I have just come back from a space agency that builds and runs its own planetary vehicles. They want a six-wheeled Mars rover that drives to rocks, examines them, drills cores and stores these for a later mission to fetch. They need one a year. Their own technicians will test and repair it with ordinary hand tools.

**Size and supply**
- No more than 300 kg, with everything on 28 V.
- Stowed, it must fit a bay 2.6 m wide, 3.3 m long and 1.6 m high. Opened out, it may span 5.5 m.
- The descent stage lowers it on four lines. Each ends at a pyrotechnic cutter with an M16 thread.
- It lives on sunlight alone and needs 500 W at noon. Nights reach -80 °C, and fine dust gets everywhere.

**Driving**
- 40 mm/s on firm ground, slopes of 20°, and a 150 mm rock under any one wheel.
- It must turn on the spot, and must stop and hold by itself if its computer fails.

**Science**
- Five cameras and a 2.5 kg infrared spectrometer must look out from at least 1.5 m, all round, up and down.
- A 1.5 kg Raman spectrometer, a small X-ray head, a close-up camera and the coring tool must reach rocks up to 0.8 m ahead of the wheels.
- Cores are 10 mm across and 50 mm long. It must store at least 18, shared between two containers no larger than 130 mm across and 230 mm long, which another rover can pull off.

Everything must also work in Earth gravity, for trials.

We have general machining, sheet metal, welding, casting, moulding, composites, heat treatment, electronics assembly and harness work, in house or at regular suppliers. Motors, bearings, connectors and instruments can be bought.

---

**Two gravities, one structure**

My mass estimate is 344 kg, above the 300 kg asked for, so I size with the higher figure. The rover weighs 344 × 9.81 = 3,375 N on Earth and 1,276 N on Mars. Of the two, Earth trials therefore set the strength, and Mars sets power, cold and dust. Launch and touchdown may strain it more, and their loads are still to be asked of the agency. At one a year no tooling pays, so I turn, mill, cut and weld from stock and buy the mechanisms that others make well.

**Six wheels that keep their load**

Springs are the obvious way over a 150 mm rock. Each wheel carries 213 N on Mars. A spring that changes this by only a third over 150 mm has a rate of 0.47 N/mm, and the extra 350 N per wheel on Earth would sink it another 740 mm. I use levers instead. On each side a rocker carries the front wheel and a bogie, and the bogie carries the other two. A bar across the deck joins the rockers, so one falls as the other rises.

With half the weight on a rocker pivot, the front wheel carries 1,687 × 672 / 1,395 = 813 N on Earth. Where the front tube leaves the hub, 706 mm from the wheel, this makes 574 N m. A titanium tube of 60 × 2 mm has a section modulus of 5,114 mm³, so it sees 112 MPa against a yield of 275. A 40 × 2 tube would reach 266 MPa, which leaves nothing for a slope or a bump. Titanium grade 2 welds readily under argon. The rocker hub's tubes join it between the bearings. With a 6 mm wall I estimate 257 MPa there on a 30° slope, close to yield. Its wall is therefore 8 mm, which has 1.25 times the section modulus and sees 205.

Rockers and bogies turn in greased bronze bushes behind felt seals, with pins as end stops. Each tyre is one 7075 piece, milled from a forged ring with its 24 treads. Six bowed titanium spokes give it some spring. The four corner wheels steer ±90°.

**Twenty-three joints, two drive sizes**

A separate drive for every joint would mean too many spares. Thirteen large and ten small drives share one layout: brushless motor, planetary stage, strain-wave gear, spring-applied brake, and a preloaded bearing pair in a turned titanium housing. The lift and mast-fold drives take the next larger gear. Under Earth gravity:

- Wheels on 20°: 3,375 × 0.342 / 6 × 0.205 = 39 N m each, before rolling losses, against 90 rated.
- Steering, at the loaded front wheel: 0.7 × 813 N × about 0.1 m = 57 N m, against 90.
- Elbow: about 80 N m, against 140. Wrist: 9 kg × 9.81 × 0.16 = 14 N m, against 51.
- Arm lift: an estimated 188 N m at full reach, against 170 rated and 260 peak. On Mars it is 71.
- Mast fold: about 53 N m, against 64. Tilt: about 8, against 15.

**Seven square metres of sun**

The deck is 1 m² and would give about 85 W. Deck-sized rigid leaves would have to number six, each with its hinge and latch. Two pleated fans of 1.1 m radius give 2 × 3.56 = 7.1 m² and need two drives each. The hub drive pulls the last spar round, and pins in slots take the others along. Forty bought cell sheets of 15 W make 600 W.

They give 18.2 A at 33 V. Fed straight onto the 28 V bus, that would leave about 510 W, and 2% of dust would take it below the need. So each array has a bought converter that tracks the cells' best voltage. At 95% the two pass 570 W, and the tray to which they are screwed takes the other 30 W as heat.

Each wing weighs about 10 kg at 1.19 m, so it loads its hinge with 117 N m on Earth. A second bearing 92 mm below the drive's own turns this into a pair of forces of about 1,270 N. The closed wings swing rearward to stow.

**Eyes that must lie down**

Even with its lowest camera at just 1.5 m, a head with the spectrometer on top would stand 1.67 m high, too tall for a 1.6 m bay. A telescopic mast would have sliding faces in the dust and cable to reel in. I hinge the mast at its foot instead. The head turns to look down the mast, which then folds until the head's drum lies on two deck supports.

When the head looks straight down, its lowest lenses hang 148 mm below the tilt axis. An axis at 1,620 mm would leave them 28 mm short of the 1.5 m, so it stands at 1,655. Folded, the head clears the nearest bridle cutter by about 20 mm.

**Reaching the rock and keeping the core**

The arm has links of 633 and 580 mm and carries the instruments and drill on a turret. Two tines brace the drill while a ball screw feeds the bit 62 mm, with 25 N on it and a solenoid hammer behind it. The spindle needs up to 2.5 N m at 200 rpm, about 52 W, from a 70 W motor.

Moving a loose core into a separate tube risks losing it, so each core stays in its own bit. An eccentric tube inside the bit turns half round and moves its bore 0.8 mm sideways, against 0.15 mm of clearance. That snaps the core and traps it. The arm takes fresh bits from a carousel under the deck and pushes full ones into canister pockets, where snap rings hold them.

**A stiff box with a warm core**

Six plain 12 mm aluminium walls would weigh 121 kg. I mill pockets from inside down to a 1.5 mm skin with 3 mm ribs, and leave solid metal under each fitting. Batteries and electronics stand in a foam-lined box with 40 mm walls. I estimate its loss at 75 W with the inside at -20 °C, against three 30 W heaters. Their thermostats open only at 5 °C, so in such cold all three stay on. With the computer's 15 W, twelve hours take 1,260 Wh of the batteries' nominal 1,680, and what these give when cold has to be settled with their maker. Four milled posts on the deck take the bridle cutters.

**Cables, and a stop that needs no computer**

The limbs' harnesses leave through sealed bulkhead plugs, follow the tubes with slack at the pivots, and coil round the steering, pan and arm joints. Flat cable serves the arm. Five boards of six channels drive the motors. Two relays in series feed them only while the watchdog holds both in. If either drops, power goes and the spring brakes close.

**Building and opening it**

The belly comes first, with tray, boards and batteries, then the walls, carousel and deck. Suspension, differential, mast, arm and arrays follow as finished groups on metric screws, and the arming plug goes in last. Each limb unplugs from outside. Dowel holes that carry torque are reamed through both pieces, which stay together as a pair. The fans' bonded gores and the bonded mast joints do not come apart with hand tools.

**The brief, line by line**

- Mass 300 kg: missed, at an estimated 344. Grade 2 titanium and solid aluminium are simple to make but heavy. At least 44 kg must come off, and whatever a stronger arm adds: thinner suspension in grade 5 titanium and lighter aluminium parts have to be worked out, and the agency asked what its lander can spare.
- 28 V throughout: met at the bus. The arrays give 33 V, which their converters bring down to 28.
- Stowed size: met, about 2.30 × 2.9 × 1.40 m with the wheels straight, in a bay of 2.6 × 3.3 × 1.6. Open span: met, 5.0 m of 5.5.
- Four lines with M16 cutters: the threads are met, the posts' strength under the descent loads, and the suspension's at touchdown, is to be worked out from the agency's figures and then tested.
- 500 W at noon: met when clean, with 570 W, and missed once dust takes more than 12%. Mars Pathfinder's cells lost about 0.3% a day, so this lasts some 40 days, and a way to clean the fans is still to be worked out. Dust losses are to be tested. The sheets must be ordered for 15 W in the landing site's noon sun, and a whole day's energy balance is not worked out yet.
- Nights at -80 °C, and dust: to be tested, the pivot seals above all.
- 40 mm/s: met, 12.6°/s on a 205 mm radius gives 45.
- 20° slope: torque met, grip to be tested.
- 150 mm rock: the joints allow it. The middle wheel is worst and turns the bogie about 13°, while driving halts at 17°. Grip is to be tested.
- Turning on the spot: met, it takes 48° of steering in front and 45° behind, of 90. Stopping without the computer: met, by the two relays. Holding on 20° takes 39 / 1,024 = 0.04 N m at each wheel motor's brake, a torque that its order must specify.
- View from 1.5 m: met, with ±180° pan and ±90° tilt. The lowest camera is at 1.73 m looking level, and the lowest lenses swing to about 1.51 m looking straight down.
- Reach 0.8 m ahead of the wheels: met, at full stretch 0.94 m for the bit and the X-ray head, 0.93 m for the Raman spectrometer and 0.86 m for the close-up camera.
- Eighteen cores in two containers: met, twenty, in canisters 115 × 204 mm, against 130 × 230. The crown leaves a 10 mm core and the drill goes 55 mm deep; whether 50 mm comes out whole is to be tested. So is the pull-off, for which the other rover grips a groove and presses a 15 N button.
- Earth trials: missed for the arm, to be tested for the rest. At full reach its root weld is at proof stress and the lift is above its rated torque, so it must be supported there. The arm needs a stronger root and a lift gear rated well above the estimated 188 N m, both still to be worked out, which adds mass.
- Hand-tool repair: met, except for the bonded, welded and pressed pieces. A spare wing and mast come with it, as these unscrew whole. The spare wing takes over the old post block, which is reamed with the rear wall.

Other weak spots remain. For the bearing pairs of the pan and arm-swing drives I estimate 95 and 480 N m of capacity against 49 and 209, which needs a load test. The cable passages and the dowels need checking at first assembly, and the tyres and plates need their edges broken by hand.

The model that follows has neither the lighter parts, nor the stronger arm, nor a way to clean the fans. The arm holds up its release for Earth trials, mass, fan cleaning, the day's energy balance and the launch and landing loads that for flight.

design.py (build123d, millimetres) builds the pieces and their assembly, and ends with product, the parts list, where each made piece names the folder of its shop programs. Its other words: bodies: what moves as one, the first standing still; joins: how the copies of a body hold; joints: a tree, each at 0 in the pose drawn; stops: copies that meet at the end of a range; loops: pins that close a linkage; couples: gears, screws, belts and cables; followers: pushed along until they touch; rolls: how it runs on the floor; springs: their two ends; cables: drawn only; order: each copy with the way it comes from, and how far; show: about six seconds of the product at work; along: threaded on before the wire is fixed; slings: cloth or cord fast to two bodies; digs: goes into the ground; yearly: how many are made in a year; spec: the ratings, loads, sizes and flows of such a product; drives: what moves each axis; tools: tool points with their payload; tolerances: datums, sizes and fits that matter, by piece. Part 1 of 5:

FILE: design.py
"""Six-wheeled sample-caching Mars rover with two fan-fold solar arrays. x is its left, y its rear; it drives toward -y."""
import math
from collections import namedtuple
from functools import cache
from types import SimpleNamespace

from build123d import *


X, Y, Z = Vector(1, 0, 0), Vector(0, 1, 0), Vector(0, 0, 1)
SIDES = {1: "left", -1: "right"}

# ISO metric screws, class 12.9, each set in thread-locking compound: pitch, clearance hole, head diameter, key
PITCH = {3: 0.5, 4: 0.7, 5: 0.8, 6: 1.0, 8: 1.25, 16: 2.0}
CLEARANCE = {3: 3.4, 4: 4.5, 5: 5.5, 6: 6.6, 8: 9.0}
HEAD = {3: 5.5, 4: 7.0, 5: 8.5, 6: 10.0, 8: 13.0}
KEY = {3: 2.5, 4: 3.0, 5: 4.0, 6: 5.0, 8: 6.0}
SUNK_HEAD = 2.24  # ISO 10642 head, in diameters
PLAY = 0.04  # off the shaft at every pilot and sliding seat
MILLED_PLAY, WELDED_PLAY = 0.1, 0.3  # more on an actuator's seat that is milled, or that is welded afterwards
TUBE_PLAY = 0.4  # where a drawn tube goes into a socket
PLATE = 8  # every link is this thick where it is screwed to an actuator's output
DOWEL_SLIP = 0.1  # more on a dowel's hole that is blind, and only clocks its piece
CABLE_HOLE, BUNDLE_HOLE, CAMERA_HOLE, BULKHEAD_HOLE = 14, 18, 8.5, 32.5

# Actuators: depths are measured back from the output face
LARGE = SimpleNamespace(
    name="Large", shell="Large", unit="Large", m=6, output_d=76, output_t=14, output_circle=62, dowel=(5, 16), pilot=44, hollow=36, hexagon=22, hexagon_from=30,
    front=15, seat=23, flange_d=120, flange_circle=104, body_d=88, sleeve_d=96, ring_t=12, land=54, lip=64,
    bearing=(50, 72, 24), rings=(210, 55), nut=(62, 8), nut_hole=3.5, gear_from=60, back=64, size=25, gear=40, pin=5, can_m=4, can_count=4, can_screw=55, can_circle=80,
    can_flange=5, can_d=66, planetary=24, motor=(55, 28), brake=(50, 16), encoder=(40, 11), rotor_d=30, spindle=8, end=195,
    screw=20, watts=40, ratio=1024, rated=90, peak=200, speed=12.6, grams=(830, 200, 190, 70, 130, 40, 25, 5))
SMALL = SimpleNamespace(
    name="Small", shell="Small", unit="Small", m=4, output_d=50, output_t=10, output_circle=40, dowel=(3, 12), pilot=26, hollow=20, hexagon=16, hexagon_from=20,
    front=11, seat=17, flange_d=82, flange_circle=72, body_d=62, sleeve_d=67, ring_t=10, land=33, lip=38,
    bearing=(30, 42, 14), rings=(50, 18), nut=(38, 6), nut_hole=2, gear_from=41, back=44, size=17, gear=32, pin=4, can_m=3, can_count=3, can_screw=45, can_circle=54,
    can_flange=4, can_d=41, planetary=24, motor=(32, 18), brake=(30, 10), encoder=(26, 6), rotor_d=16, spindle=4, end=142,
    screw=16, watts=10, ratio=1024, rated=15, peak=30, speed=20, grams=(340, 70, 45, 20, 35, 15, 10, 3))
# Elbow, wrist and array hinges have twice the reduction; the arm's lift and the mast's hinge also have the next larger gear
LARGE_SLOW = SimpleNamespace(**vars(LARGE) | dict(unit="Arm", ratio=2048, rated=140, peak=225, speed=6.3))
SMALL_SLOW = SimpleNamespace(**vars(SMALL) | dict(unit="Wrist", watts=20, ratio=2048, rated=51, peak=70, speed=10))
LARGE_LIFT = SimpleNamespace(**vars(LARGE_SLOW) | dict(
    shell="Lift", unit="Lift", flange_d=146, flange_circle=130, body_d=114, size=32, gear=44, pin=6, can_m=5, can_screw=60, can_circle=100,
    rated=170, peak=260, grams=(1400, 300, *LARGE.grams[2:])))
SMALL_FOLD = SimpleNamespace(**vars(SMALL_SLOW) | dict(
    shell="Fold", unit="Fold", flange_d=94, flange_circle=84, body_d=74, sleeve_d=79, size=20, gear=34, can_count=4, can_circle=64,
    rated=64, peak=120, speed=6, grams=(590, 100, *SMALL.grams[2:])))
PILOT_HIGH, NUT_PITCH, HEXAGON_PRESS, GEAR_PIN_L, SOCKET_D, SOCKET_OUT, PLUG_L = 3, 1.5, 0.03, 8, 14, 12, 18
SOCKET_BORE, SOCKET_DEEP, PLUG_PLAY, LATCH_GROOVE = 10, 6, 0.1, (11, 2, 4.2)  # the groove: diameter, from, to
CLAW_ANGLES, CLAW_ARC, CLAW_SLIT = (90, 270), 30, 4  # round the motor plug, in degrees
CLAW_T, CLAW_ROOT, CLAW_TIP, CLAW_GAP, CLAW_ROOM = 0.5, -10, 4, 0.2, 0.6  # root and tip from the socket's mouth; the gap lies over a claw, the room under it
BARB, BARB_AT, BARB_LEAD = 0.35, 2.2, 25  # past the socket's bore, from its mouth, and the lead-in's angle

# Body
HALF_WIDTH, FRONT, REAR, BELLY, DECK = 500, -570, 425, 460, 930
PANEL, SKIN, BORDER, RIB, POCKET_R = 12, 1.5, 20, 3, 11  # pockets are inside
MIDDLE_Y, MIDDLE_Z = (FRONT + REAR) / 2, (BELLY + DECK) / 2
LINING, LID_Z = 40, 748  # the warm box under the bit store

# Wheels
WHEEL_R, WHEEL_W, TYRE_BORE, TREADS, TREAD_W = 205, 330, 382, 24, 4
CROWN = [(165, 192, 196), (105, 193.5, 202), (30, 194, WHEEL_R)]  # from the middle, radius of the skin, radius of the treads
TREAD_LINE = [(0, 162), (0, 42), (12, 4), (-10, -36), (12, -76), (-4, -120), (-4, -162)]  # straight outside, chevrons inside
TYRE_RING_Z, TYRE_RING_T, TYRE_RING_BORE, TYRE_SCREW_CIRCLE, RIB_Z, RIB_W, RIB_R = 55, 7, 344, 360, 66, 3, 202
BEAD_W, BEAD_R = 4, 196.5
HUB_OUT, HUB_D, HUB_SKIRT = 85, 130, 10
SPOKES, SPOKE_W, SPOKE_T, SPOKE_R, SPOKE_RING_T = 6, 26, 6, 48, 5
CARRIER_END, CARRIER_NECK = 275, 38

# Suspension
CORNER_X, MIDDLE_X, FRONT_AXLE, REAR_AXLE = 880, 985, -985, 875
TOE_IN = 45
STEER_Z, DRUM_D, DRUM_WALL, DRUM_DEEP, STEER_SLEEVE_D, STEER_SLEEVE_TOP, WRAP_R, WRAP_HOLE = 490, 170, 5, 45, 100, 165, 72, 16
FORK_W, COVER_T, COVER_FLANGE, FERRULE_AT, FERRULE_L = 48, 2, (138, 6), 68, 45
ROCKER_Y, ROCKER_Z, ROCKER_HUB_L, ROCKER_FLANGE_T, ROCKER_SWING = -262, 760, 200, 13, 20
BOGIE_X, BOGIE_Y, BOGIE_Z, BOGIE_HUB_L, BOGIE_BOSS_L, BOGIE_SWING = 662, 410, 520, 80, 77, 45
PIVOT_D, PIVOT_BORE, PIVOT_HUB_D, PIVOT_PILOT = 50, 30, 100, 60
BUSH_PRESS, JOURNAL_PLAY, END_PLAY = 0.09, 0.25, 0.5  # a bush closes by its press, and again in the cold of the night
BUSH_D, BUSH_L, BUSH_FLANGE_D, BUSH_FLANGE_T, CAP_T, HUB_BORE, HUB_END = 58, 20, 66, 3, 6, 92, 17
ROCKER_HUB_BORE = 84  # behind the plug's seat, where the wall carries the rocker's tubes
STOPS, STOP_R, STOP_PIN, STOP_PIN_L, STOP_SUNK, STOP_SLOT = 3, 39.5, 12, 22, 12, 12.6
FELT, SENSOR_D, SENSOR_L, SENSOR_RING = (99, 92, 4), 10, 10, (86, 72, 2)  # outside, bore, thickness
FRONT_TUBE_X, REAR_TUBE_X, BOGIE_TUBE_X, STUB_D, STUB_END = 655, 622, 705, 60, 668
FRONT_TUBE_Z, REAR_TUBE_Z, TUBE_WALL = 595, 620, 2
CRANK_X, CRANK_T, LINK_Z, BALL_W, ROD_END_L = 524, 12, 965, 20, 30
BAR_Y, BAR_T, BAR_BOSS, BAR_TIP, BAR_FLANGE_T = 35, 40, 110, 32, 12
LINK_X = CRANK_X + CRANK_T + BALL_W / 2

# Solar arrays
FAN_R, GORES, FAN_Z, FAN_DROOP, FAN_BEND_AT, FAN_BEND_R, FAN_CLOSES = 1100, 10, 1145, 2, 60, 20, 350
ROOT_T, WASHER_T, GORE_T, CELL_T, AXLE_D, AXLE_SHOULDER, EYE_D, HUB_CAP_D = 4, 1, 0.5, 0.3, 50, 4, 90, 120
SPAR_T, SPAR_DEEP, SPAR_FROM, SPAR_PITCH, ROOT_L = 2, (40, 14), 47, 2.2, 110  # blades on edge, which close side by side
DOG_R, DOG_D, DOG_L, DOG_SLOT = 37, 4, 8, 4.4  # the pins by which each spar takes the next along
POST_X, POST_Y, POST_D, POST_FOOT, HINGE_Z, BASE_TOP, BASE_W, BASE_H = 322, 468, 32, 840, 1010, 150, 86, 95
POST_BEARING, BRACKET_Z, BRACKET_T, BRACKET_LIP = (30, 47, 9), 934, 16, 3
DOWEL_D, DOWEL_L, DOWEL_X = 10, 20, 22  # they keep the post blocks from turning on the wall
POST_SLIT = 2  # in one flank of each post block
BOOM_L, BOOM_ANGLE, BOOM_T, WING_STOWS = 1188, 19, 10, 80  # the wings stow rearward, where their pleats hang clear of the deck
LEVEL = ROOT_T + WASHER_T  # the spars' roots lie one above the other

# Mast
MAST_X, MAST_Y, MAST_FOOT_H, MAST_D, MAST_WALL, TILT_Z, HEAD_ANGLE = 378, -466, 92, 85, 2.5, 1655, 70
FOLD_Z, FOLD_HALF, FOLD_CHEEK_H, CHEEK_W, SPOOL_TOP, SPOOL_SOCKET, MAST_CABLE_Z = 1040, 74, 50, 92, 124, 50, 1300
HEAD_D, HEAD_WALL, HEAD_HALF, PLUG_FLANGE, CHEEK_H, CAMERA_BAR_T, CAMERA = 100, 2.5, 170, 4, 95, 8, 46
SPECTROMETER_AT, SPECTROMETER = (40, 65), (190, 170, 140)

# Arm and drill
SHOULDER, LIFT, ELBOW, WRIST = Vector(250, -690, 700), Vector(138, -698, 615), Vector(-450, -698, 850), Vector(130, -712, 830)
TURRET = Vector(130, -662, 938)
CUP_D, CUP_H, FOREARM_Y, ELBOW_SLEEVE_L, WRIST_SLEEVE_L, SHOULDER_RIBS_Z = 84, 62, -764, 130, 66, (785, 850)
SHOULDER_POST_Z, SHOULDER_POST_L, SHOULDER_POST_D, SHOULDER_POST_FLAT = 585, 160, 62, 29
FORCE_SENSOR, FORCE_CIRCLE = (70, 16), 58  # under the turret plate
DRILL_BACK, DRILL_UP, DRILL_D, DRILL_WALL, DRILL_CASE_L, DRILL_L, FEED = 60, 56, 100, 1.5, 201, 308, 62
ROD_X, ROD_D, FEED_Y, FEED_MOTOR_L, MOTOR_FACE, CARRIAGE_Z, CARRIAGE_FRONT, TINE_ANGLE = 34, 8, 32, 80, 100, 105, 141, 135
MOTOR_D, MOTOR_L, MOTOR_PILOT, MOTOR_SHAFT, MOTOR_FLAT, SET_SCREW = 30, 88, 14, 8, 3, (4, 5)
MODULE, TEETH, BACKLASH, GEAR_Z, GEAR_W, GEAR_HUB_L = 1, 31, 0.15, 124, 8, 7
SPINDLE_D, SPINDLE_SEAT, SPINDLE_FLOAT, NOSE_D, ANVIL_D, ANVIL_T = 17, 22, 0.5, 20, 26, 4
COIL_D, COIL_L, HAMMER_L, HAMMER_STROKE, HAMMER_GAP, LEAD_X, LEAD_HOLE = 44, 32, 22, 8, 6.5, 20.2, 3.5  # the gap leaves 1.5 of the stroke for the blow
QUILL_D, QUILL_FLANGE, QUILL_NOSE_D, QUILL_SEAT, WIPER_D, NOSE_SEAL_D = 48, (54, 3), 36, 24, 54, 26
CHUCK_COIL_L, CHUCK_STROKE, PLUNGER_D, PLUNGER_BORE, PLUNGER_L, CHUCK_SPRING = 34, 4.5, 28, 24.6, 16, (24, 1.2, 18, 28)  # the spring: outside, wire, fitted, free
BALL_D, BALL_R, BALL_AT, DRIVE_PIN, DRIVE_PIN_AT, KEYWAY_FLOOR = 4, 8, 6, (4, 3.8), 11, 4.8  # from the shank's end
DRIVE_PIN_HEAD, DRIVE_PIN_SINK, DRIVE_PIN_PRESS = (6, 0.8), 6.2, 0.02  # the head: diameter, height; its counterbore
BIT_L, BIT_D, BIT_TIP, SHANK_D, SHANK_L = 92, 18, 305, 14, 22
FLUTES, FLUTE_LEAD, FLUTE_W, FLUTE_ROOT, FLUTE_RELIEF = 2, 18, 5, 15.6, (15.4, 26, 32)  # the relief: diameter, from, to
CORE_D, KERF_D, CROWN_H, CROWN_LEAD, ECCENTRIC, CORE_TUBE_D, CORE_TUBE_FROM, CORE_TUBE_DEEP, CORE_RELIEF = 10, 19.5, 5, 24, 0.4, 12.5, 26, 52, (10.7, 8)
KEY_D, KEY_BORE, BLADE_T, SLOT_W, SLOT_DEEP, O_RING, O_GROOVE = 7, 8, 3, 4, 4.5, (10, 1.5), (10.1, 32, 34)
GEAR_D, GRINDING = MODULE * TEETH, 0.2  # left on a hardened diameter until it is ground
INSTRUMENT_AT, INSTRUMENT_ANGLE, INSTRUMENT = (146, 53), 33, (120, 120, 190)

# Sample store
CACHE_X, CACHE_Z, CACHE_D, CACHE_L, CACHE_SEAT_L = (-290, -170), 625, 115, 204, 90
POCKET_D, POCKET_DEEP, POCKET_PITCH, POCKET_ROWS, POCKET_MOUTH, FLAP_T = 19.8, 50, 28.5, {-27: 3, 0: 4, 27: 3}, (25, 14), 0.5
SNAP_R, SNAP_WIRE, SNAP_ARC, SNAP_GROOVE, CUSHION_T, CORE_PLUG_STEM = 10.1, 1.4, 320, (24.6, 1.7), 1.5, 7
CORE_PLUG_SQUEEZE, CORE_PLUG_NECK, CORE_PLUG_CUP, CORE_PLUG_BEAD, CORE_PLUG_BORE, CACHE_FLOOR = 0.25, 6.8, (7, 3.5), (7.4, 2), (3.8, 4), 4  # cup, bead and bore: diameter, length
BUTTON_AT, BUTTON_D, BUTTON_THREAD, BUTTON_STROKE, GRIP_GROOVE = 12, 5, (8, 16), 3.2, (112.6, 6)  # under the arm
RACK_X, RACK_L, RACK_W, RACK_TOP, RACK_H, LOCKS_X = -170, 460, 55, 925, 125, (-250, -118, 14)
CAROUSEL_X, CAROUSEL_Y, SHELF_Z, SHELF_T, BIT_CIRCLE, CAROUSEL_BITS, CAROUSEL_H = 157, -345, 792, 10, 200, 20, 60
DOCK_ANGLE, DOCK_D, POCKET_FLOOR, CLOCK_PIN, CLOCK_PIN_AT, CLOCK_PIN_OUT = 270, 105, 5.5, (2.5, 6), (7.2, -1.6), 2

# Deck fittings
RELAY_AT, RELAY_D, RELAY_H = (245, 252), 196, 240
LOW_GAIN_AT, STALK_H = (-320, 170), 370
BRIDLE_POSTS, BRIDLE_H, BRIDLE_W = [(468, -335, 165), (-468, -335, 15), (-45, 392, 270), (45, 392, 270)], 228, 56  # x, y, the way it leans
CUP_AT, TARGET_AT, LOCK_AT = (532, -432), (-6, -395), (10, 165)
CRADLE_ASIDE, REST_ASIDE, REST_H = 113, -88, FOLD_Z - HEAD_D / 2 - DECK  # under the head of the folded mast

# Electronics
TRAY_AT, TRAY, STRUT_D, STRUT_H, BOARD_T, BOARD_EDGE, BOARD_EAR = (0, 70), (880, 600, 6), 12, 82, 1.6, 6, 24
TRAY_RIB, TRAY_RIBS_Y = (4, 40), (-285, -75, 115, 285)
DRIVER_BOARD, DRIVERS_AT, POWER_BOARD, POWER_AT = (250, 130), [(295, 25), (-295, 25), (295, 205), (-295, 205), (0, 25)], (260, 130), (0, 205)
BATTERY, BATTERIES_AT, BATTERY_POST = (260, 190, 150), [(300, -420), (-300, -420)], (16, 42)
AVIONICS = {"Computer": ((-210, -190), (250, 160, 120)), "Radio": ((210, -190), (200, 160, 100)), "Inertial unit": ((12, -190), (90, 90, 85))}
FOOT_T, FOOT_OUT, PLUG_H, PLUG_PITCH, HEATER = 6, 16, 10, 40, (200, 40, 0.5)
CONVERTER, CONVERTERS_AT = (34, 120, 15), [(150, 205), (-150, 205)]  # on the tray, either side of the power board
MOTOR_PLUGS, SUPPLY_PLUG, BUS_PLUG = [Vector(PLUG_PITCH * (k - 2.5), 52) for k in range(6)], Vector(-90, -52), Vector(90, -52)
POWER_PLUGS = {name: Vector(20 * k - 100, y) for y, names in (
    (52, ["left array", None, "left battery", None, None, "driver 4", "driver 2", "driver 5", "driver 1", "driver 3", "hammer"]),
    (-52, ["right array", None, "right battery", "right heater", "tray heater", "left heater", "Computer", "Inertial unit", "Radio", "payload"])) for k, name in enumerate(names) if name}
POWER_PLUGS["control"] = Vector(120, -15)


# ---------------------------------------------------------------- places, sketches and holes

def frame(origin, z=Z, x=X):
    return Location(Plane(origin=origin, x_dir=x, z_dir=z))


def point(at, *p):
    return (at * Pos(*p)).position


def way(at, v):
    return point(at, *v) - at.position


def polar(r, angle, z=0):
    return Vector(r * math.cos(math.radians(angle)), r * math.sin(math.radians(angle)), z)


def ring(d, count, z=0, first=45):
    return [polar(d / 2, first + 360 * k / count, z) for k in range(count)]


def corners(length, width, z=0):
    return [Vector(i * length / 2, j * width / 2, z) for i in (-1, 1) for j in (-1, 1)]


def half_section(*rows):
    """Half the section of a round piece about Z; each corner is (diameter, z) or (diameter, z, chamfer)."""
    spots, line = [Vector(r[0] / 2, r[1]) for r in rows], []
    for k, (row, p) in enumerate(zip(rows, spots)):
        line += [p + (q - p).normalized() * row[2] for q in (spots[k - 1], spots[(k + 1) % len(rows)])] if row[2:] else [p]
    with BuildSketch(Plane.XZ) as sketch:
        Polygon(*line, align=None)
    return sketch.sketch


def sleeve(outside, bore, z0, z1, edge=0.0):
    """The half section of a plain ring or, with no bore, a rod."""
    out, inner = (edge,) if edge else (), (edge,) if edge and bore else ()
    return half_section((bore, z0, *inner), (outside, z0, *out), (outside, z1, *out), (bore, z1, *inner))


def outline(*rows):
    """A flat shape; each corner is (x, y) or (x, y, radius)."""
    turning = sum(a[0] * b[1] - a[1] * b[0] for a, b in zip(rows, rows[1:] + rows[:1]))
    with BuildSketch() as sketch:
        Polygon(*[r[:2] for r in (rows if turning > 0 else rows[::-1])], align=None)
        for row in rows:
            if row[2:]:
                fillet(sketch.vertices().sort_by_distance(row[:2])[0], row[2])
    return sketch.sketch


def hexagon(across, z):
    with BuildSketch(Plane.XY.offset(z)) as sketch:
        RegularPolygon(across / 2, 6, major_radius=False)
    return sketch.sketch


def rods(starts, along, d, length, mode=Mode.ADD):
    with Locations(*[Plane(origin=p, z_dir=along) for p in starts]):
        Cylinder(d / 2, length, align=(Align.CENTER, Align.CENTER, Align.MIN), mode=mode)


def holes(starts, along, d, depth):
    rods(starts, along, d, depth, Mode.SUBTRACT)


def block(length, width, height, at=(0, 0, 0), mode=Mode.ADD):
    with Locations(at):
        Box(length, width, height, align=(Align.CENTER, Align.CENTER, Align.MIN), mode=mode)


class Screws(namedtuple("Screws", "m length heads along sunk", defaults=[False])):
    """A set of screws: where their heads bear and which way they point. It cuts the holes of both pieces, and places the screws."""

    def placed(self, at):
        return self._replace(heads=[point(at, *p) for p in self.heads], along=way(at, self.along))

    def seen_from(self, at):
        return self.placed(at.inverse())

    def clear(self, depth=None):
        holes(self.heads, self.along, CLEARANCE[self.m], depth or self.length)
        if self.sunk:
            with Locations(*[Plane(origin=p, z_dir=self.along) for p in self.heads]):
                Cone(SUNK_HEAD * self.m / 2, 0, SUNK_HEAD * self.m / 2, align=(Align.CENTER, Align.CENTER, Align.MIN), mode=Mode.SUBTRACT)

    def tap(self):
        holes(self.heads, self.along, self.m, self.length + 2 * PITCH[self.m])
        holes(self.heads, self.along, round(self.m - PITCH[self.m], 1), self.length + 5 * PITCH[self.m])

    def tap_through(self):
        holes(self.heads, self.along, self.m, self.length + 6)

    def threads(self, start):
        """The tapped holes of a bought unit, which begin so far under the heads."""
        return [{"male": False, "d": self.m, "pitch": PITCH[self.m], "from": p + self.along * start, "to": p + self.along * (self.length + 2 * PITCH[self.m])} for p in self.heads]


def flange_screws(a):
    return Screws(a.m, a.screw, ring(a.flange_circle, 4, -a.front), -Z)


def output_screws(a):
    return Screws(a.m, a.screw, ring(a.output_circle, 4, PLATE), -Z)


def output_dowels(a, z=0):
    return ring(a.output_circle, 2, z, 0)


def output_holes(a, slip=0):
    """In a link that lies on an actuator's output: for its four screws and two dowels."""
    output_screws(a).clear(PLATE)
    holes(output_dowels(a), Z, a.dowel[0] + slip, PLATE)


def can_screws(a):
    return Screws(a.can_m, a.can_screw, ring(a.can_circle, a.can_count, -a.back - a.gear - a.can_flange, 0), Z)


def gear_pins(a):
    return ring(a.can_circle, 2, -a.back, 150)


def board_screws(size):
    """One at each corner, and on a driver board two more between the motor plugs."""
    between = [Vector(s * PLUG_PITCH, size[1] / 2 - BOARD_EDGE, BOARD_T) for s in SIDES if size == DRIVER_BOARD]
    return Screws(3, 6, corners(size[0] - 2 * BOARD_EDGE, size[1] - 2 * BOARD_EDGE, BOARD_T) + between, -Z)


def foot_screws(size, length=12):
    return Screws(5, length, corners(size[0] + FOOT_OUT, size[1] - FOOT_OUT, FOOT_T), -Z)


def from_behind(m, length, spots, wall=PANEL):
    """Screws that come through a panel into the base of what stands on it."""
    return Screws(m, length, [Vector(*p) - Z * wall for p in spots], Z)


# Where the panels lie: z = 0 is the outer face
DECK_FRAME, BELLY_FRAME = frame((0, MIDDLE_Y, DECK), -Z), frame((0, MIDDLE_Y, BELLY))
FRONT_FRAME, REAR_FRAME = frame((0, FRONT, MIDDLE_Z), Y), frame((0, REAR, MIDDLE_Z), -Y)
WALL_FRAME = {s: frame((s * HALF_WIDTH, MIDDLE_Y, MIDDLE_Z), -X * s, Y) for s in SIDES}
WALL_H, INNER_W = DECK - BELLY - 2 * PANEL, 2 * (HALF_WIDTH - PANEL)

# Where the joints lie: z is the axis, and an actuator's output faces +z
ROCKER_FRAME = {s: frame((s * (HALF_WIDTH + ROCKER_FLANGE_T), ROCKER_Y, ROCKER_Z), X * s, Z) for s in SIDES}
BOGIE_FRAME = {s: frame((s * BOGIE_X, BOGIE_Y, BOGIE_Z), X * s, Z) for s in SIDES}
BAR_FRAME = frame((0, BAR_Y, DECK + BAR_FLANGE_T))
HINGE_FRAME = frame((MAST_X, MAST_Y, FOLD_Z), Z, polar(1, HEAD_ANGLE))  # the mast folds about x, toward y
FOLD_FRAME, PAN_FRAME = HINGE_FRAME * frame((-FOLD_HALF, 0, 0), -X, -Y), HINGE_FRAME * frame((0, 0, FOLD_CHEEK_H + PLATE), -Z)
HEAD_FRAME = frame((MAST_X, MAST_Y, TILT_Z), Z, polar(1, HEAD_ANGLE))
TILT_FRAME = HEAD_FRAME * frame((HEAD_HALF, 0, 0), X, Y)
SWING_FRAME, LIFT_FRAME, ELBOW_FRAME, WRIST_FRAME, TURRET_FRAME = frame(SHOULDER, -Z), frame(LIFT, Y), frame(ELBOW, Y), frame(WRIST, Y), frame(TURRET)
FORCE_FRAME = TURRET_FRAME * Pos(0, 0, -FORCE_SENSOR[1])
SHOULDER_POST_FRAME = frame((SHOULDER.X, LIFT.Y - LARGE.seat + SHOULDER_POST_FLAT, SHOULDER_POST_Z), -Z)
DRILL_FRAME = TURRET_FRAME * frame((DRILL_BACK, 0, PLATE + DRILL_UP), -X, -Y)
SPINDLE_FRAME, PINION_FRAME = Rot(0, 0, -90), Location((0, -GEAR_D, 0), (0, 0, -90))  # in the drill; the set screws point down
CAROUSEL_FRAME = frame((CAROUSEL_X, CAROUSEL_Y, SHELF_Z + SHELF_T + SMALL.seat))

# Where the fittings stand
on_deck = lambda x, y, angle=0: Location((x, y, DECK), (0, 0, angle))
on_front = lambda x, z: frame((x, FRONT, z), -Y)
on_rear = lambda x, z: frame((x, REAR, z), Y, -X)
MAST_FOOT_FRAME, RELAY_FRAME, STALK_FRAME = on_deck(MAST_X, MAST_Y, HEAD_ANGLE), on_deck(*RELAY_AT), on_deck(*LOW_GAIN_AT)
TARGET_FRAME, CRADLE_FRAME, LOCK_FRAME = on_deck(*TARGET_AT), MAST_FOOT_FRAME * Pos(CRADLE_ASIDE, TILT_Z - FOLD_Z), on_deck(*LOCK_AT, 90)
REST_FRAME, DOCK_FRAME = MAST_FOOT_FRAME * Pos(REST_ASIDE, TILT_Z - FOLD_Z), on_deck(CAROUSEL_X, CAROUSEL_Y) * Pos(polar(BIT_CIRCLE / 2, DOCK_ANGLE))
BRIDLE_FRAMES = [on_deck(*p) for p in BRIDLE_POSTS]
CUP_FRAMES = [on_deck(s * CUP_AT[0], CUP_AT[1], 90 + 90 * s) for s in SIDES]
SHOULDER_PLATE_FRAME, RACK_FRAME = on_front(390, 825), on_front(RACK_X, RACK_TOP - RACK_H / 2)
CACHE_FRAMES = [on_front(x, CACHE_Z) for x in CACHE_X]
HAZARD_FRAMES = [on(x, 520) for on in (on_front, on_rear) for x in (-50, 50)]
POST_BLOCK_FRAME = {s: on_rear(s * POST_X, POST_FOOT + 36) for s in SIDES}
TRAY_FRAME = Pos(*TRAY_AT, BELLY + PANEL + STRUT_H)
on_tray = lambda x, y: Pos(x, y + TRAY_AT[1], BELLY + PANEL + STRUT_H + TRAY[2])
BATTERY_FRAMES = [Pos(x, y, BELLY + PANEL + BATTERY_POST[1]) for x, y in BATTERIES_AT]
HEATER_FRAMES = {"tray": on_tray(0, TRAY_RIBS_Y[1]), **{side: at * Pos(0, 50, BATTERY[2]) for side, at in zip(SIDES.values(), BATTERY_FRAMES)}}
STALK_PORT, TURRET_PORT, DRILL_PORT = STALK_FRAME * Pos(-48, 0), Vector(95, 0), Vector(26, -22)
DECK_PORTS = [RELAY_FRAME.position, STALK_PORT.position, Vector(0, BAR_Y + STOP_R, DECK)]
# Each limb's harness is plugged in from outside
BULKHEADS = {"arm": on_front(200, 812), "mast": MAST_FOOT_FRAME * Pos(85, 70), "arming": on_rear(0, 690), **{f"{side} array": on_rear(s * 250, 880) for s, side in SIDES.items()},
             **{f"{side} wheels": frame((s * HALF_WIDTH, ROCKER_Y + 95, ROCKER_Z - 85), X * s, Z) for s, side in SIDES.items()}}
BULKHEAD_IN, BULKHEAD_OUT = PANEL + 10, 40
LID_PORTS = {"arm": Vector(200, -490), "mast": Vector(341, -260), "left array": Vector(250, 280), "right array": Vector(-250, 280)}

# Screw patterns: the body's in the rover's own frame, the others in that of a piece or unit that they join
RIM = [(s * (HALF_WIDTH - PANEL / 2), MIDDLE_Y + y) for s in SIDES for y in (-440, -150, 150, 440)] + [(x, y) for x in (-360, -120, 120, 360) for y in (FRONT + PANEL / 2, REAR - PANEL / 2)]
DECK_SCREWS = Screws(5, 20, [Vector(x, y, DECK) for x, y in RIM], -Z, True)
BELLY_SCREWS = Screws(5, 20, [Vector(x, y, BELLY) for x, y in RIM], Z, True)
CORNER_SCREWS = {s: Screws(5, 20, [Vector(s * HALF_WIDTH, y, MIDDLE_Z + z) for y in (FRONT + PANEL / 2, REAR - PANEL / 2) for z in (-170, 0, 170)], -X * s, True) for s in SIDES}
SHELF_SCREWS = {s: Screws(5, 20, [Vector(s * HALF_WIDTH, CAROUSEL_Y + y, SHELF_Z + SHELF_T / 2) for y in (-38, 0)], -X * s, True) for s in SIDES}
PIVOT_SCREWS = Screws(8, 25, ring(126, 6, 0, 30), -Z)
CAP_SCREWS = Screws(5, 16, ring((PIVOT_D + PIVOT_BORE) / 2, 4, CAP_T), -Z)
BAR_PIVOT_SCREWS = from_behind(6, 20, ring(106, 4, -BAR_FLANGE_T))
TYRE_SCREWS = Screws(5, 12, ring(TYRE_SCREW_CIRCLE, SPOKES, TYRE_RING_Z + SPOKE_RING_T, 180 / SPOKES), -Z)
COVER_SCREWS = {s: Screws(3, 8, [polar(64.5, 90 - s * angle, -DRUM_DEEP - 2 - COVER_T) for angle in (22, 108, 158)], Z) for s in SIDES}  # none lies under the tube
MAST_FOOT_SCREWS = Screws(6, 20, corners(66, 114, PLATE), -Z)
TABLE_SCREWS = {s: Screws(4, 16, [Vector(s * (FOLD_HALF + PLATE / 2), y, FOLD_CHEEK_H + PLATE) for y in (-34, 34)], -Z) for s in SIDES}
RELAY_SCREWS = Screws(5, 16, ring(RELAY_D + 14, 4, 6, 0), -Z)
STALK_SCREWS = from_behind(8, 25, [(0, 0)])
PAIR_SCREWS = from_behind(5, 20, [(-18, 0), (18, 0)])
BRIDLE_SCREWS = from_behind(6, 25, [(x, y) for x in (0, 55) for y in (-16, 16)])
GUIDE_SCREWS = Screws(4, 10, [Vector(x, 0, 2) for x in (-50, 50)], -Z)
CUP_SCREWS = Screws(5, 20, [polar(52, a, 10) for a in (-17, 17)], -Z)
SHOULDER_SCREWS = Screws(8, 20, [Vector(x, y, PLATE) for x in (-40, 72) for y in (-63, 63)], -Z)
RACK_SCREWS = from_behind(6, 25, corners(RACK_L - 30, RACK_H - 65))
CACHE_SCREWS = from_behind(5, 20, ring(66, 4))
SHOULDER_POST_SCREWS = Screws(5, 20, [Vector(0, SHOULDER_POST_FLAT + LARGE.ring_t, z) for z in (12, 34)], -Y)
FORCE_SCREWS = Screws(4, 16, ring(FORCE_CIRCLE, 4, PLATE), -Z)
POST_SCREWS = Screws(8, 80, [Vector(0, y, 68) for y in (-22, 22)], -Z)
DOWELS = [Vector(s * DOWEL_X, 0, 0) for s in SIDES]
HAZARD_SCREWS = from_behind(4, 20, [(-14, 0), (14, 0)])
BATTERY_SCREWS = foot_screws(BATTERY, 60)
CONVERTER_SCREWS = Screws(4, 20, [Vector(0, y, CONVERTER[2]) for y in (-52, 52)], -Z)
STRUTS = [Vector(s * (TRAY[0] / 2 - 15), y) for s in SIDES for y in TRAY_RIBS_Y]
STRUT_TOP_SCREWS = Screws(5, 16, [p + Z * TRAY[2] for p in STRUTS], -Z)
STRUT_FOOT_SCREWS = Screws(5, 20, [p - Z * (STRUT_H + PANEL) for p in STRUTS], Z, True)
AXLE_H = AXLE_SHOULDER + GORES * LEVEL - WASHER_T
FAN_SCREWS = Screws(4, 70, ring(SMALL.output_circle, 4, AXLE_H + ROOT_T + 3), -Z)
BOOM_SIDE = SPAR_T / 2 - GORES / 2 * SPAR_PITCH  # the boom's face toward the first spar
BOOM_FRAME, BRACKET_FRAME = frame((0, BOOM_SIDE - BOOM_T / 2, 0), -Y), Pos(BOOM_L, 0, BRACKET_Z - FAN_Z)  # in the fan
BRACKET_SCREWS = Screws(5, 20, [Vector(x, BOOM_SIDE - BOOM_T, BRACKET_T / 2) for x in (-58, -92)], Y)
CHEEK_SCREWS = {s: Screws(4, 16, [Vector(s * (HEAD_HALF + PLATE / 2), y, CHEEK_H + CAMERA_BAR_T) for y in (-30, -12)], -Z) for s in SIDES}
CAMERA_FRAMES = [Pos(x, 25, CHEEK_H + CAMERA_BAR_T) * frame((0, 0, CAMERA / 2), Y, -X) for x in (-162, 162, -100)] + [Pos(x, 80, CHEEK_H) * frame((0, 0, -CAMERA / 2), Y, X) for x in (-120, 150)]
CAMERA_SCREWS = Screws(4, 16, [Vector(x, -CAMERA / 2 - CAMERA_BAR_T, 32) for x in (-10, 10)], Y)
SPECTROMETER_FRAME = Pos(*SPECTROMETER_AT, CHEEK_H + CAMERA_BAR_T)
SPECTROMETER_SCREWS = from_behind(5, 16, corners(120, 120), CAMERA_BAR_T)
INSTRUMENT_FRAME = Location((*INSTRUMENT_AT, PLATE), (0, 0, INSTRUMENT_ANGLE))
INSTRUMENT_SCREWS = from_behind(5, 16, corners(70, 70), PLATE)._replace(sunk=True)
MICROSCOPE_FRAME = Pos(-40, 60, PLATE) * frame((0, 0, CAMERA / 2), Y, -X)  # on the side away from the forearm
DRILL_FRONT = PLATE + DRILL_CASE_L
DRILL_FOOT_SCREWS = Screws(4, 16, [Vector(x, -DRILL_UP - PLATE, z) for x in (-22, 22) for z in (PLATE / 2, DRILL_FRONT + PLATE / 2)], Y)
ROD_BACK_SCREWS = Screws(4, 20, [Vector(s * ROD_X, 0, 0) for s in SIDES], Z)
ROD_FRONT_SCREWS = Screws(4, 20, [Vector(s * ROD_X, 0, DRILL_FRONT + PLATE) for s in SIDES], -Z)
TINE_SCREWS = Screws(5, 20, ring(72, 2, DRILL_FRONT - 2, TINE_ANGLE), Z, True)
FEED_MOTOR_SCREWS = Screws(3, 16, [Vector(x, FEED_Y, 0) for x in (-7, 7)], Z)
FEED_NUT_SCREWS = Screws(3, 12, [Vector(x, FEED_Y, CARRIAGE_Z - 4) for x in (-14.5, 14.5)], Z)
MOTOR_SCREWS = Screws(3, 10, ring(24, 2, CARRIAGE_Z, 90), -Z, True)
MOTOR_PLATE_SCREWS = Screws(4, 12, [Vector(s * 24, -18, MOTOR_FACE) for s in SIDES], Z, True)
QUILL_SCREWS = Screws(3, 10, corners(43, 43, CARRIAGE_FRONT + QUILL_FLANGE[1]), -Z, True)
XRAY_SCREWS = Screws(4, 12, [Vector(x, DRILL_UP + 4, PLATE / 2) for x in (-24, -12)], -Y)

# Tubes: (start, axis of the hub there, its diameter), the same at the end, and the tube's diameter and wall
Tube = namedtuple("Tube", "start end d wall")
TUBES = {
    "front": Tube((Vector(FRONT_TUBE_X, ROCKER_Y, ROCKER_Z), X, PIVOT_HUB_D), (Vector(CORNER_X, FRONT_AXLE, FRONT_TUBE_Z), Z, STEER_SLEEVE_D), 60, TUBE_WALL),
    "rocker": Tube((Vector(REAR_TUBE_X, ROCKER_Y, ROCKER_Z), X, PIVOT_HUB_D), (Vector(REAR_TUBE_X, BOGIE_Y, BOGIE_Z), X, PIVOT_HUB_D), 55, TUBE_WALL),
    "middle": Tube((Vector(BOGIE_TUBE_X, BOGIE_Y, BOGIE_Z), X, PIVOT_HUB_D), (Vector(BOGIE_TUBE_X, 0, WHEEL_R), X, STUB_D), 48, TUBE_WALL),
    "rear": Tube((Vector(BOGIE_TUBE_X - 12, BOGIE_Y, BOGIE_Z), X, PIVOT_HUB_D), (Vector(CORNER_X, REAR_AXLE, REAR_TUBE_Z), Z, STEER_SLEEVE_D), 48, TUBE_WALL),
    "upper arm": Tube((LIFT + Y * CUP_H / 2, Y, CUP_D), (ELBOW + Y * CUP_H / 2, Y, CUP_D), 48, 2.5),
    "forearm": Tube((Vector(ELBOW.X, FOREARM_Y, ELBOW.Z), Y, LARGE.sleeve_d), (Vector(WRIST.X, FOREARM_Y, WRIST.Z), Y, SMALL.sleeve_d), 42, 2.5),
    "mast": Tube((HEAD_FRAME.position, polar(1, HEAD_ANGLE), HEAD_D), (point(PAN_FRAME, 0, 0, SPOOL_SOCKET - SPOOL_TOP), None, 0), MAST_D, MAST_WALL),
}


def tube_frame(tube, side=1):
    """x runs along the tube, and z as nearly as it can along the first hub's axis."""
    flip = lambda v: Vector(side * v.X, v.Y, v.Z)
    along, axis = flip(tube.end[0] - tube.start[0]).normalized(), flip(tube.start[1])
    return frame(flip(tube.start[0]), axis - along * axis.dot(along), along)


def tube_length(tube):
    return (tube.end[0] - tube.start[0]).length


def tube_copes(tube, side=1):
    """The hubs that the tube's ends are cut to, in its own frame: point, axis, diameter."""
    flip, back = lambda v: Vector(side * v.X, v.Y, v.Z), tube_frame(tube, side).inverse()
    return [(point(back, *flip(p)), way(back, flip(axis)), d) for p, axis, d in (tube.start, tube.end) if d]


# ---------------------------------------------------------------- actuators

def make_housing(a):
    """Titanium shrinks less than the bearing's steel, so the night does not pinch the pair. The gear case's two dowels take its torque."""
    bore = a.bearing[1]
    with BuildPart() as p:
        revolve(half_section((a.lip, -a.front, 0.5), (a.flange_d, -a.front, 0.5), (a.flange_d, -a.seat, 0.5), (a.body_d - PLAY, -a.seat),
                             (a.body_d - PLAY, -a.back, 0.5), (bore, -a.back, 0.5), (bore, -a.seat), (a.lip, -a.seat)), Axis.Z)
        flange_screws(a).clear(a.seat - a.front)
        can_screws(a).tap()
        holes(gear_pins(a), Z, a.pin, GEAR_PIN_L + 2)
    return p.part


def shaft_end(a):
    return a.seat + a.bearing[2] + a.nut[1] + 2


def make_output_shaft(a):
    end, drilled = -shaft_end(a), a.hexagon + 0.3
    with BuildPart() as p:
        revolve(half_section((a.hollow, PILOT_HIGH, 0.5), (a.pilot - PLAY, PILOT_HIGH, 0.5), (a.pilot - PLAY, 0), (a.output_d, 0, 0.5), (a.output_d, -a.output_t, 0.5),
                             (a.land, -a.output_t), (a.land, -a.seat, 0.3), (a.bearing[0], -a.seat), (a.bearing[0], end, 1), (drilled, end),
                             (drilled, -a.hexagon_from), (a.hollow, -a.hexagon_from)), Axis.Z)
        extrude(hexagon(a.hexagon, end), -end, mode=Mode.SUBTRACT)
        output_screws(a).tap_through()
        holes(output_dowels(a), -Z, a.dowel[0], a.dowel[1] / 2 + 1)
    return p.part


def make_spacer(a):
    """Faced to the measured gap, so that the gear case holds the bearing's outer rings."""
    with BuildPart() as p:
        revolve(sleeve(a.bearing[1] - 0.1, a.lip + 0.5, -a.gear_from, -a.seat - a.bearing[2], 0.3), Axis.Z)
    return p.part


def make_can(a):
    top = -a.back - a.gear
    with BuildPart() as p:
        revolve(half_section((a.can_d - 4, top, 0.5), (a.body_d - 0.4, top, 0.5), (a.body_d - 0.4, top - a.can_flange, 0.5), (a.can_d, top - a.can_flange),
                             (a.can_d, -a.end, 1.5), (SOCKET_D + 0.5, -a.end), (SOCKET_D + 0.5, 3 - a.end), (a.can_d - 4, 3 - a.end)), Axis.Z)
        can_screws(a).clear(a.can_flange)
    return p.part


def make_bearing_ring(bore, outside, width, inner):
    """One ring of a ball bearing, standing on z = 0; the balls are drawn as part of the outer one."""
    between = bore + 0.4 * (outside - bore)
    with BuildPart() as p:
        revolve(sleeve(between, bore, 0, width) if inner else half_section((between + 0.1, 0.3), (between + 1.5, 0.3), (between + 1.5, 0), (outside, 0), (outside, width),
                                                                          (between + 1.5, width), (between + 1.5, width - 0.3), (between + 0.1, width - 0.3)), Axis.Z)
    return p.part


def make_seal(land, bore, front, back):
    """Spring-loaded PTFE seal; its lip presses on the shaft's land."""
    tight, lip = bore + 0.1, land - 0.3
    with BuildPart() as p:
        revolve(half_section((tight, front), (tight, back), (bore - 2.4, back), (bore - 2.4, front - 1), (lip, front - 1), (lip, front)), Axis.Z)
    return p.part


def make_locknut(a):
    """Tightened by a face spanner, and set in thread-locking compound."""
    top = -a.seat - a.bearing[2]
    with BuildPart() as p:
        revolve(half_section((a.bearing[0], top), (a.nut[0], top, (a.nut[0] - a.land) / 3), (a.nut[0], top - a.nut[1]), (a.bearing[0], top - a.nut[1])), Axis.Z)
        holes(ring((a.bearing[0] + a.nut[0]) / 2, 4, top - a.nut[1]), Z, a.nut_hole, a.nut[1] / 2)
    return p.part


def make_gear_case(a):
    """The strain-wave gear lies behind the housing at its full diameter."""
    d, flange, room, motor = a.bearing[1] - PLAY, -a.back - a.gear, a.land + 2, motor_stack(a)[0]
    with BuildPart() as p:
        revolve(half_section((room, -a.gear_from), (d, -a.gear_from, 0.3), (d, -a.back), (a.body_d - 0.4, -a.back), (a.body_d - 0.4, flange), (a.motor[0], flange), (a.motor[0], motor),
                             (a.spindle + 0.06, motor), (a.spindle + 0.06, flange + 4), (room, flange + 4)), Axis.Z)
        can_screws(a).clear()
        rods(gear_pins(a), Z, a.pin, GEAR_PIN_L)
    return p.part


def make_gear_carrier(a):
    """Its hexagon is a light press fit in the output shaft, into which its tapped end draws it."""
    plate = -a.gear_from - 4.1
    with BuildPart() as p:
        revolve(half_section((0, -a.gear_from), (a.hollow, -a.gear_from), (a.hollow, plate), (a.land, plate), (a.land, plate - 8), (0, plate - 8)), Axis.Z)
        extrude(hexagon(a.hexagon + HEXAGON_PRESS, -a.gear_from), a.gear_from - a.hexagon_from - 2)
        Screws(6, 10, [Vector(0, 0, -a.hexagon_from - 2)], -Z).tap()
    return p.part


def make_output_encoder(a):
    """Reads the joint's own angle, absolutely, off the gear's output."""
    with BuildPart() as p:
        revolve(sleeve(a.land + 2, a.hollow + 0.1, -a.gear_from - 4, -a.gear_from), Axis.Z)
    return p.part


def make_gear_heater(a):
    """Film heater with thermistor; it warms the grease before the joint moves."""
    with BuildPart() as p:
        revolve(sleeve(a.motor[0] + 1, a.motor[0], motor_stack(a)[0] + 2, -a.back - a.gear - 2), Axis.Z)
    return p.part


def motor_stack(a):
    """Where motor, brake and encoder begin, and where the encoder ends."""
    motor = -a.back - a.gear - a.planetary
    return motor, motor - a.motor[1], motor - a.motor[1] - a.brake[1], motor - a.motor[1] - a.brake[1] - a.encoder[1]


def make_stator(a):
    top, bottom = motor_stack(a)[:2]
    with BuildPart() as p:
        revolve(half_section((a.rotor_d + 1, top), (a.motor[0], top), (a.motor[0], bottom), (a.spindle + 0.06, bottom), (a.spindle + 0.06, bottom + 4), (a.rotor_d + 1, bottom + 4)), Axis.Z)
    return p.part


def make_rotor(a):
    top, bottom, encoder, end = motor_stack(a)
    with BuildPart() as p:
        revolve(half_section((0, -a.gear_from - 12.5), (a.spindle, -a.gear_from - 12.5), (a.spindle, top - 0.1), (a.rotor_d, top - 0.1), (a.rotor_d, bottom + 4.1),
                             (a.spindle, bottom + 4.1), (a.spindle, end + 3), (0, end + 3)), Axis.Z)
    return p.part


def make_brake(a):
    with BuildPart() as p:
        revolve(sleeve(a.brake[0], a.spindle + 0.5, *motor_stack(a)[1:3], 0.5), Axis.Z)
    return p.part


def make_encoder(a):
    """Magnetic encoder, with the keyed fourteen-way socket for motor, brake, heater and sensors."""
    top, end = motor_stack(a)[2:]
    mouth, (groove, near, far) = -a.end - SOCKET_OUT, LATCH_GROOVE
    with BuildPart() as p:
        revolve(half_section((a.spindle + 0.5, top), (a.encoder[0], top), (a.encoder[0], end), (SOCKET_D, end), (SOCKET_D, mouth), (SOCKET_BORE, mouth, 0.3),
                             (SOCKET_BORE, mouth + SOCKET_DEEP), (0, mouth + SOCKET_DEEP), (0, end + 2), (a.spindle + 0.5, end + 2)), Axis.Z)
        revolve(sleeve(groove, 0, mouth + near, mouth + far), Axis.Z, mode=Mode.SUBTRACT)
        block(2, 2, SOCKET_DEEP, (5.2, 0, mouth), Mode.SUBTRACT)
    return p.part


def make_motor_plug():
    """Mated before the actuator goes into its seat; it passes every bore on its lead's way.
    It slides in under a finger's push, and two sprung claws latch in the socket's groove."""
    nose, crest = SOCKET_BORE - PLUG_PLAY, SOCKET_BORE + 2 * BARB
    inside, ramp = nose - 2 * CLAW_T, (crest - nose) / 2 / math.tan(math.radians(BARB_LEAD))
    room = sleeve(nose + 2 * CLAW_GAP, inside - 2 * CLAW_ROOM, CLAW_ROOT, CLAW_TIP + CLAW_GAP)
    claw = half_section((inside, CLAW_ROOT), (nose, CLAW_ROOT), (nose, BARB_AT), (crest, BARB_AT), (crest, CLAW_TIP - ramp), (nose, CLAW_TIP), (inside, CLAW_TIP))
    with BuildPart() as p:
        revolve(half_section((0, SOCKET_DEEP), (nose, SOCKET_DEEP, 0.5), (nose, 0), (SOCKET_D, 0), (SOCKET_D, 6 - PLUG_L), (8, -PLUG_L), (0, -PLUG_L)), Axis.Z)
        block(1.6, 1.8, 5, (5.2, 0, 0))
        for angle in CLAW_ANGLES:
            revolve(room.rotate(Axis.Z, angle - CLAW_ARC / 2 - CLAW_SLIT), Axis.Z, CLAW_ARC + 2 * CLAW_SLIT, mode=Mode.SUBTRACT)
            revolve(claw.rotate(Axis.Z, angle - CLAW_ARC / 2), Axis.Z, CLAW_ARC)
    return p.part

# ---------------------------------------------------------------- body

def panel(at, length, width, cells, clear=(), tapped=(), edge=(), ports=(), pillars=()):
    """A wall, smooth outside and pocketed inside; cells that carry a fitting stay solid, and at a pillar so do all from belly to deck."""
    clear, tapped, edge = ([s.seen_from(at) for s in sets] for sets in (clear, tapped, edge))
    ports = [(point(at.inverse(), *p), d) for p, d in ports]
    taken = [(p, 9) for s in clear + tapped for p in s.heads] + [(p, d / 2 + 4) for p, d in ports]
    step = [(side - 2 * BORDER + RIB) / n for side, n in zip((length, width), cells)]
    grid = [((i - (cells[0] - 1) / 2) * step[0], (j - (cells[1] - 1) / 2) * step[1]) for i in range(cells[0]) for j in range(cells[1])]
    taken += [(Vector(point(at.inverse(), *p).X, y), 9) for p in pillars for _, y in grid]
    free = [c for c in grid if not any(abs(p.X - c[0]) < (step[0] - RIB) / 2 + r and abs(p.Y - c[1]) < (step[1] - RIB) / 2 + r for p, r in taken)]
    with BuildPart() as p:
        block(length, width, PANEL)
        for screws in clear:
            screws.clear()
        for screws in tapped:
            screws.tap_through()
        for screws in edge:
            screws.tap()
        for centre, d in ports:
            holes([(centre.X, centre.Y, 0)], Z, d, PANEL)
        with BuildSketch(Plane.XY.offset(SKIN)):
            RectangleRounded(step[0] - RIB, step[1] - RIB, POCKET_R)
        pocket = extrude(amount=PANEL, mode=Mode.PRIVATE)
        add([pocket.translate(c, transform=True) for c in free], mode=Mode.SUBTRACT)
    return p.part


def bulkhead_holes(*names):
    return [(BULKHEADS[name].position, BULKHEAD_HOLE) for name in names]


def make_deck():
    clear = [DECK_SCREWS, BAR_PIVOT_SCREWS.placed(BAR_FRAME), STALK_SCREWS.placed(STALK_FRAME), *[BRIDLE_SCREWS.placed(f) for f in BRIDLE_FRAMES],
             *[PAIR_SCREWS.placed(f) for f in (TARGET_FRAME, CRADLE_FRAME, LOCK_FRAME)]]
    tapped = [MAST_FOOT_SCREWS.placed(MAST_FOOT_FRAME), RELAY_SCREWS.placed(RELAY_FRAME), *[CUP_SCREWS.placed(f) for f in CUP_FRAMES]]
    ports = [(p, CABLE_HOLE) for p in DECK_PORTS] + [(REST_FRAME.position, 40), (DOCK_FRAME.position, DOCK_D), *bulkhead_holes("mast")]
    return panel(DECK_FRAME, 2 * HALF_WIDTH, REAR - FRONT, (10, 10), clear, tapped, ports=ports)


def make_belly():
    return panel(BELLY_FRAME, 2 * HALF_WIDTH, REAR - FRONT, (10, 10), [BELLY_SCREWS, STRUT_FOOT_SCREWS.placed(TRAY_FRAME)], [BATTERY_SCREWS.placed(f) for f in BATTERY_FRAMES])


def make_side_wall(side):
    return panel(WALL_FRAME[side], REAR - FRONT, WALL_H, (10, 4), [CORNER_SCREWS[side], SHELF_SCREWS[side]], [PIVOT_SCREWS.placed(ROCKER_FRAME[side])],
                 [DECK_SCREWS, BELLY_SCREWS], [(ROCKER_FRAME[side].position, PIVOT_PILOT), *bulkhead_holes(f"{SIDES[side]} wheels")], [ROCKER_FRAME[side].position])


def make_front_wall():
    clear = [RACK_SCREWS.placed(RACK_FRAME), *[CACHE_SCREWS.placed(f) for f in CACHE_FRAMES], *[HAZARD_SCREWS.placed(f) for f in HAZARD_FRAMES[:2]]]
    ports = [*bulkhead_holes("arm"), *[(f.position, CAMERA_HOLE) for f in HAZARD_FRAMES[:2]]]
    return panel(FRONT_FRAME, INNER_W, WALL_H, (10, 4), clear, [SHOULDER_SCREWS.placed(SHOULDER_PLATE_FRAME)], [DECK_SCREWS, BELLY_SCREWS, *CORNER_SCREWS.values()], ports)


def make_rear_wall():
    ports = [*bulkhead_holes("left array", "right array", "arming"), *[(f.position, CAMERA_HOLE) for f in HAZARD_FRAMES[2:]], *[(point(f, *p), DOWEL_D) for f in POST_BLOCK_FRAME.values() for p in DOWELS]]
    return panel(REAR_FRAME, INNER_W, WALL_H, (10, 4), [HAZARD_SCREWS.placed(f) for f in HAZARD_FRAMES[2:]], [POST_SCREWS.placed(f) for f in POST_BLOCK_FRAME.values()],
                 [DECK_SCREWS, BELLY_SCREWS, *CORNER_SCREWS.values()], ports, [f.position for f in POST_BLOCK_FRAME.values()])


INNER_L, LINING_FLOOR = REAR - FRONT - 2 * PANEL, BELLY + PANEL + LINING
LID_FRAME = frame((0, MIDDLE_Y, LID_Z - PANEL))
above_floor = lambda at: Pos(0, 0, (LINING_FLOOR + LID_Z) / 2 - MIDDLE_Z) * at


def lining(at, length, width, ports, screws=()):
    """Insulation on a panel's inner face, relieved over screw heads; its ports are packed with offcuts."""
    with BuildPart() as p:
        block(length, width, LINING, (0, 0, PANEL))
        for centre, d in ports:
            spot = point(at.inverse(), *centre)
            holes([(spot.X, spot.Y, PANEL)], Z, d, LINING)
        for some in screws:
            holes(some.seen_from(at).heads, Z, 12, 6)
    return p.part


def make_floor_lining():
    posts = [(p, BATTERY_POST[0] + 1) for at in BATTERY_FRAMES for p in BATTERY_SCREWS.placed(at).heads]
    return lining(BELLY_FRAME, INNER_W, INNER_L, posts + [(point(TRAY_FRAME, *p), STRUT_D + 1) for p in STRUTS])


def make_side_lining(side):
    return lining(above_floor(WALL_FRAME[side]), INNER_L, LID_Z - LINING_FLOOR, [(BULKHEADS[f"{SIDES[side]} wheels"].position, 44)])


def make_end_lining(front):
    at, cameras = (FRONT_FRAME, HAZARD_FRAMES[:2]) if front else (REAR_FRAME, HAZARD_FRAMES[2:])
    ports = [(f.position, 15) for f in cameras] + [(BULKHEADS["arming"].position, 44)] * (not front)
    screws = [HAZARD_SCREWS.placed(f) for f in cameras] + [CACHE_SCREWS.placed(f) for f in CACHE_FRAMES if front]
    return lining(above_floor(at), INNER_W - 2 * LINING, LID_Z - LINING_FLOOR, ports, screws)


def make_lid_lining():
    ports = [(CAROUSEL_FRAME.position, SMALL.body_d + 2), *[(p, 24) for p in LID_PORTS.values()], *[(p, CABLE_HOLE) for p in DECK_PORTS]]
    return lining(LID_FRAME, INNER_W - 1, INNER_L - 1, ports)


# ---------------------------------------------------------------- wheels

def crown(column, grow=0.0):
    """(diameter, z) along the tyre, from the inner edge to the outer one."""
    half = [(2 * (row[column] + grow), row[0]) for row in CROWN]
    return [(d, -z) for d, z in half] + half[::-1]


def tread_plan():
    """A tread as seen from outside: (round the tyre, along its axis), with corners that a small cutter leaves."""
    last = len(TREAD_LINE) - 1
    return outline(*[(y + s * TREAD_W / 2, z, *[4] * (0 < k < last)) for s in SIDES for k, (y, z) in list(enumerate(TREAD_LINE))[::s]])


def make_tyre():
    """One piece with treads, edge beads and a seat for the spoke ring, milled from a forged ring."""
    edge, bead, rib, skin = WHEEL_W / 2, 2 * BEAD_R, 2 * RIB_R, crown(1)
    with BuildPart() as tread:
        extrude(Plane.YZ * tread_plan(), WHEEL_R + 5, X)
        add(revolve(half_section(*crown(2), (TYRE_BORE + 1, edge), (TYRE_BORE + 1, -edge)), Axis.Z, mode=Mode.PRIVATE).rotate(Axis.Z, 90), mode=Mode.INTERSECT)
    with BuildPart() as p:
        revolve(half_section((TYRE_BORE, -edge), *skin, (TYRE_BORE, edge)), Axis.Z)
        for s in SIDES:
            revolve(sleeve(bead, TYRE_BORE, s * edge, s * (edge - BEAD_W)), Axis.Z)
        revolve(sleeve(rib, TYRE_BORE, RIB_Z, RIB_Z + RIB_W), Axis.Z)
        revolve(sleeve(TYRE_BORE, TYRE_RING_BORE, TYRE_RING_Z - TYRE_RING_T, TYRE_RING_Z), Axis.Z)
        add([tread.solid().rotate(Axis.Z, 360 * (k + 0.5) / TREADS, transform=True) for k in range(TREADS)])
        TYRE_SCREWS.tap_through()
    return p.part


def make_wheel_hub():
    with BuildPart() as p:
        revolve(half_section((0, PLATE), (HUB_D, PLATE, 1), (HUB_D, -HUB_SKIRT, 0.5), (HUB_D - 7, -HUB_SKIRT, 0.5), (HUB_D - 7, 0), (LARGE.pilot, 0, 0.5),
                             (LARGE.pilot, PILOT_HIGH + 0.5), (0, PILOT_HIGH + 0.5)), Axis.Z)
        output_holes(LARGE)
    return p.part


SPOKE_LEGS = (HUB_SKIRT + 4, HUB_OUT - TYRE_RING_Z - SPOKE_RING_T + 6)  # at the hub, at the ring; the bow begins 6 outside the output face


def make_spoke():
    """A sprung bow: x runs outward from the hub, y along the axle."""
    mean = SPOKE_R + SPOKE_T / 2
    with BuildPart() as p:
        with BuildSketch():
            with Locations((SPOKE_R + SPOKE_T, 0)):
                Circle(SPOKE_R + SPOKE_T)
                Circle(SPOKE_R, mode=Mode.SUBTRACT)
                Rectangle(4 * mean, 2 * mean, align=(Align.CENTER, Align.MAX), mode=Mode.SUBTRACT)
            for x, leg in zip((0, 2 * mean), SPOKE_LEGS):
                with Locations((x, 0)):
                    Rectangle(SPOKE_T, leg, align=(Align.MIN, Align.MAX))
        extrude(amount=SPOKE_W / 2, both=True)
    return p.part


def make_spoke_ring():
    with BuildPart() as p:
        revolve(sleeve(TYRE_BORE - 6, HUB_D + 4 * SPOKE_R - 4, TYRE_RING_Z, TYRE_RING_Z + SPOKE_RING_T), Axis.Z)
        TYRE_SCREWS.clear()
    return p.part


def seat_ring(a):
    """The corners of the tapped flange on which an actuator sits."""
    return (a.body_d + WELDED_PLAY, -a.seat, 0.5), (a.flange_d, -a.seat, 0.5), (a.flange_d, -a.seat - a.ring_t, 0.5), (a.sleeve_d, -a.seat - a.ring_t)


def make_wheel_carrier():
    floor = -LARGE.end - SOCKET_OUT - 8
    with BuildPart() as p:
        revolve(half_section(*seat_ring(LARGE), (LARGE.sleeve_d, -60), (LARGE.sleeve_d - 3, -70), (LARGE.sleeve_d - 3, floor - 4), (CARRIER_NECK, floor - 24), (CARRIER_NECK, -CARRIER_END, 0.5),
                             (20, -CARRIER_END), (20, floor), (LARGE.body_d + WELDED_PLAY, floor)), Axis.Z)
        flange_screws(LARGE).tap_through()
    return p.part


STUB_L = MIDDLE_X + HUB_OUT - CARRIER_END - STUB_END


def make_axle_stub():
    with BuildPart() as p:
        revolve(half_section((20, 0), (STUB_D - 10, 0), (STUB_D, -12), (STUB_D, -STUB_L, 1), (STUB_D - 10, -STUB_L, 0.5), (STUB_D - 10, -20), (20, -20)), Axis.Z)
    return p.part
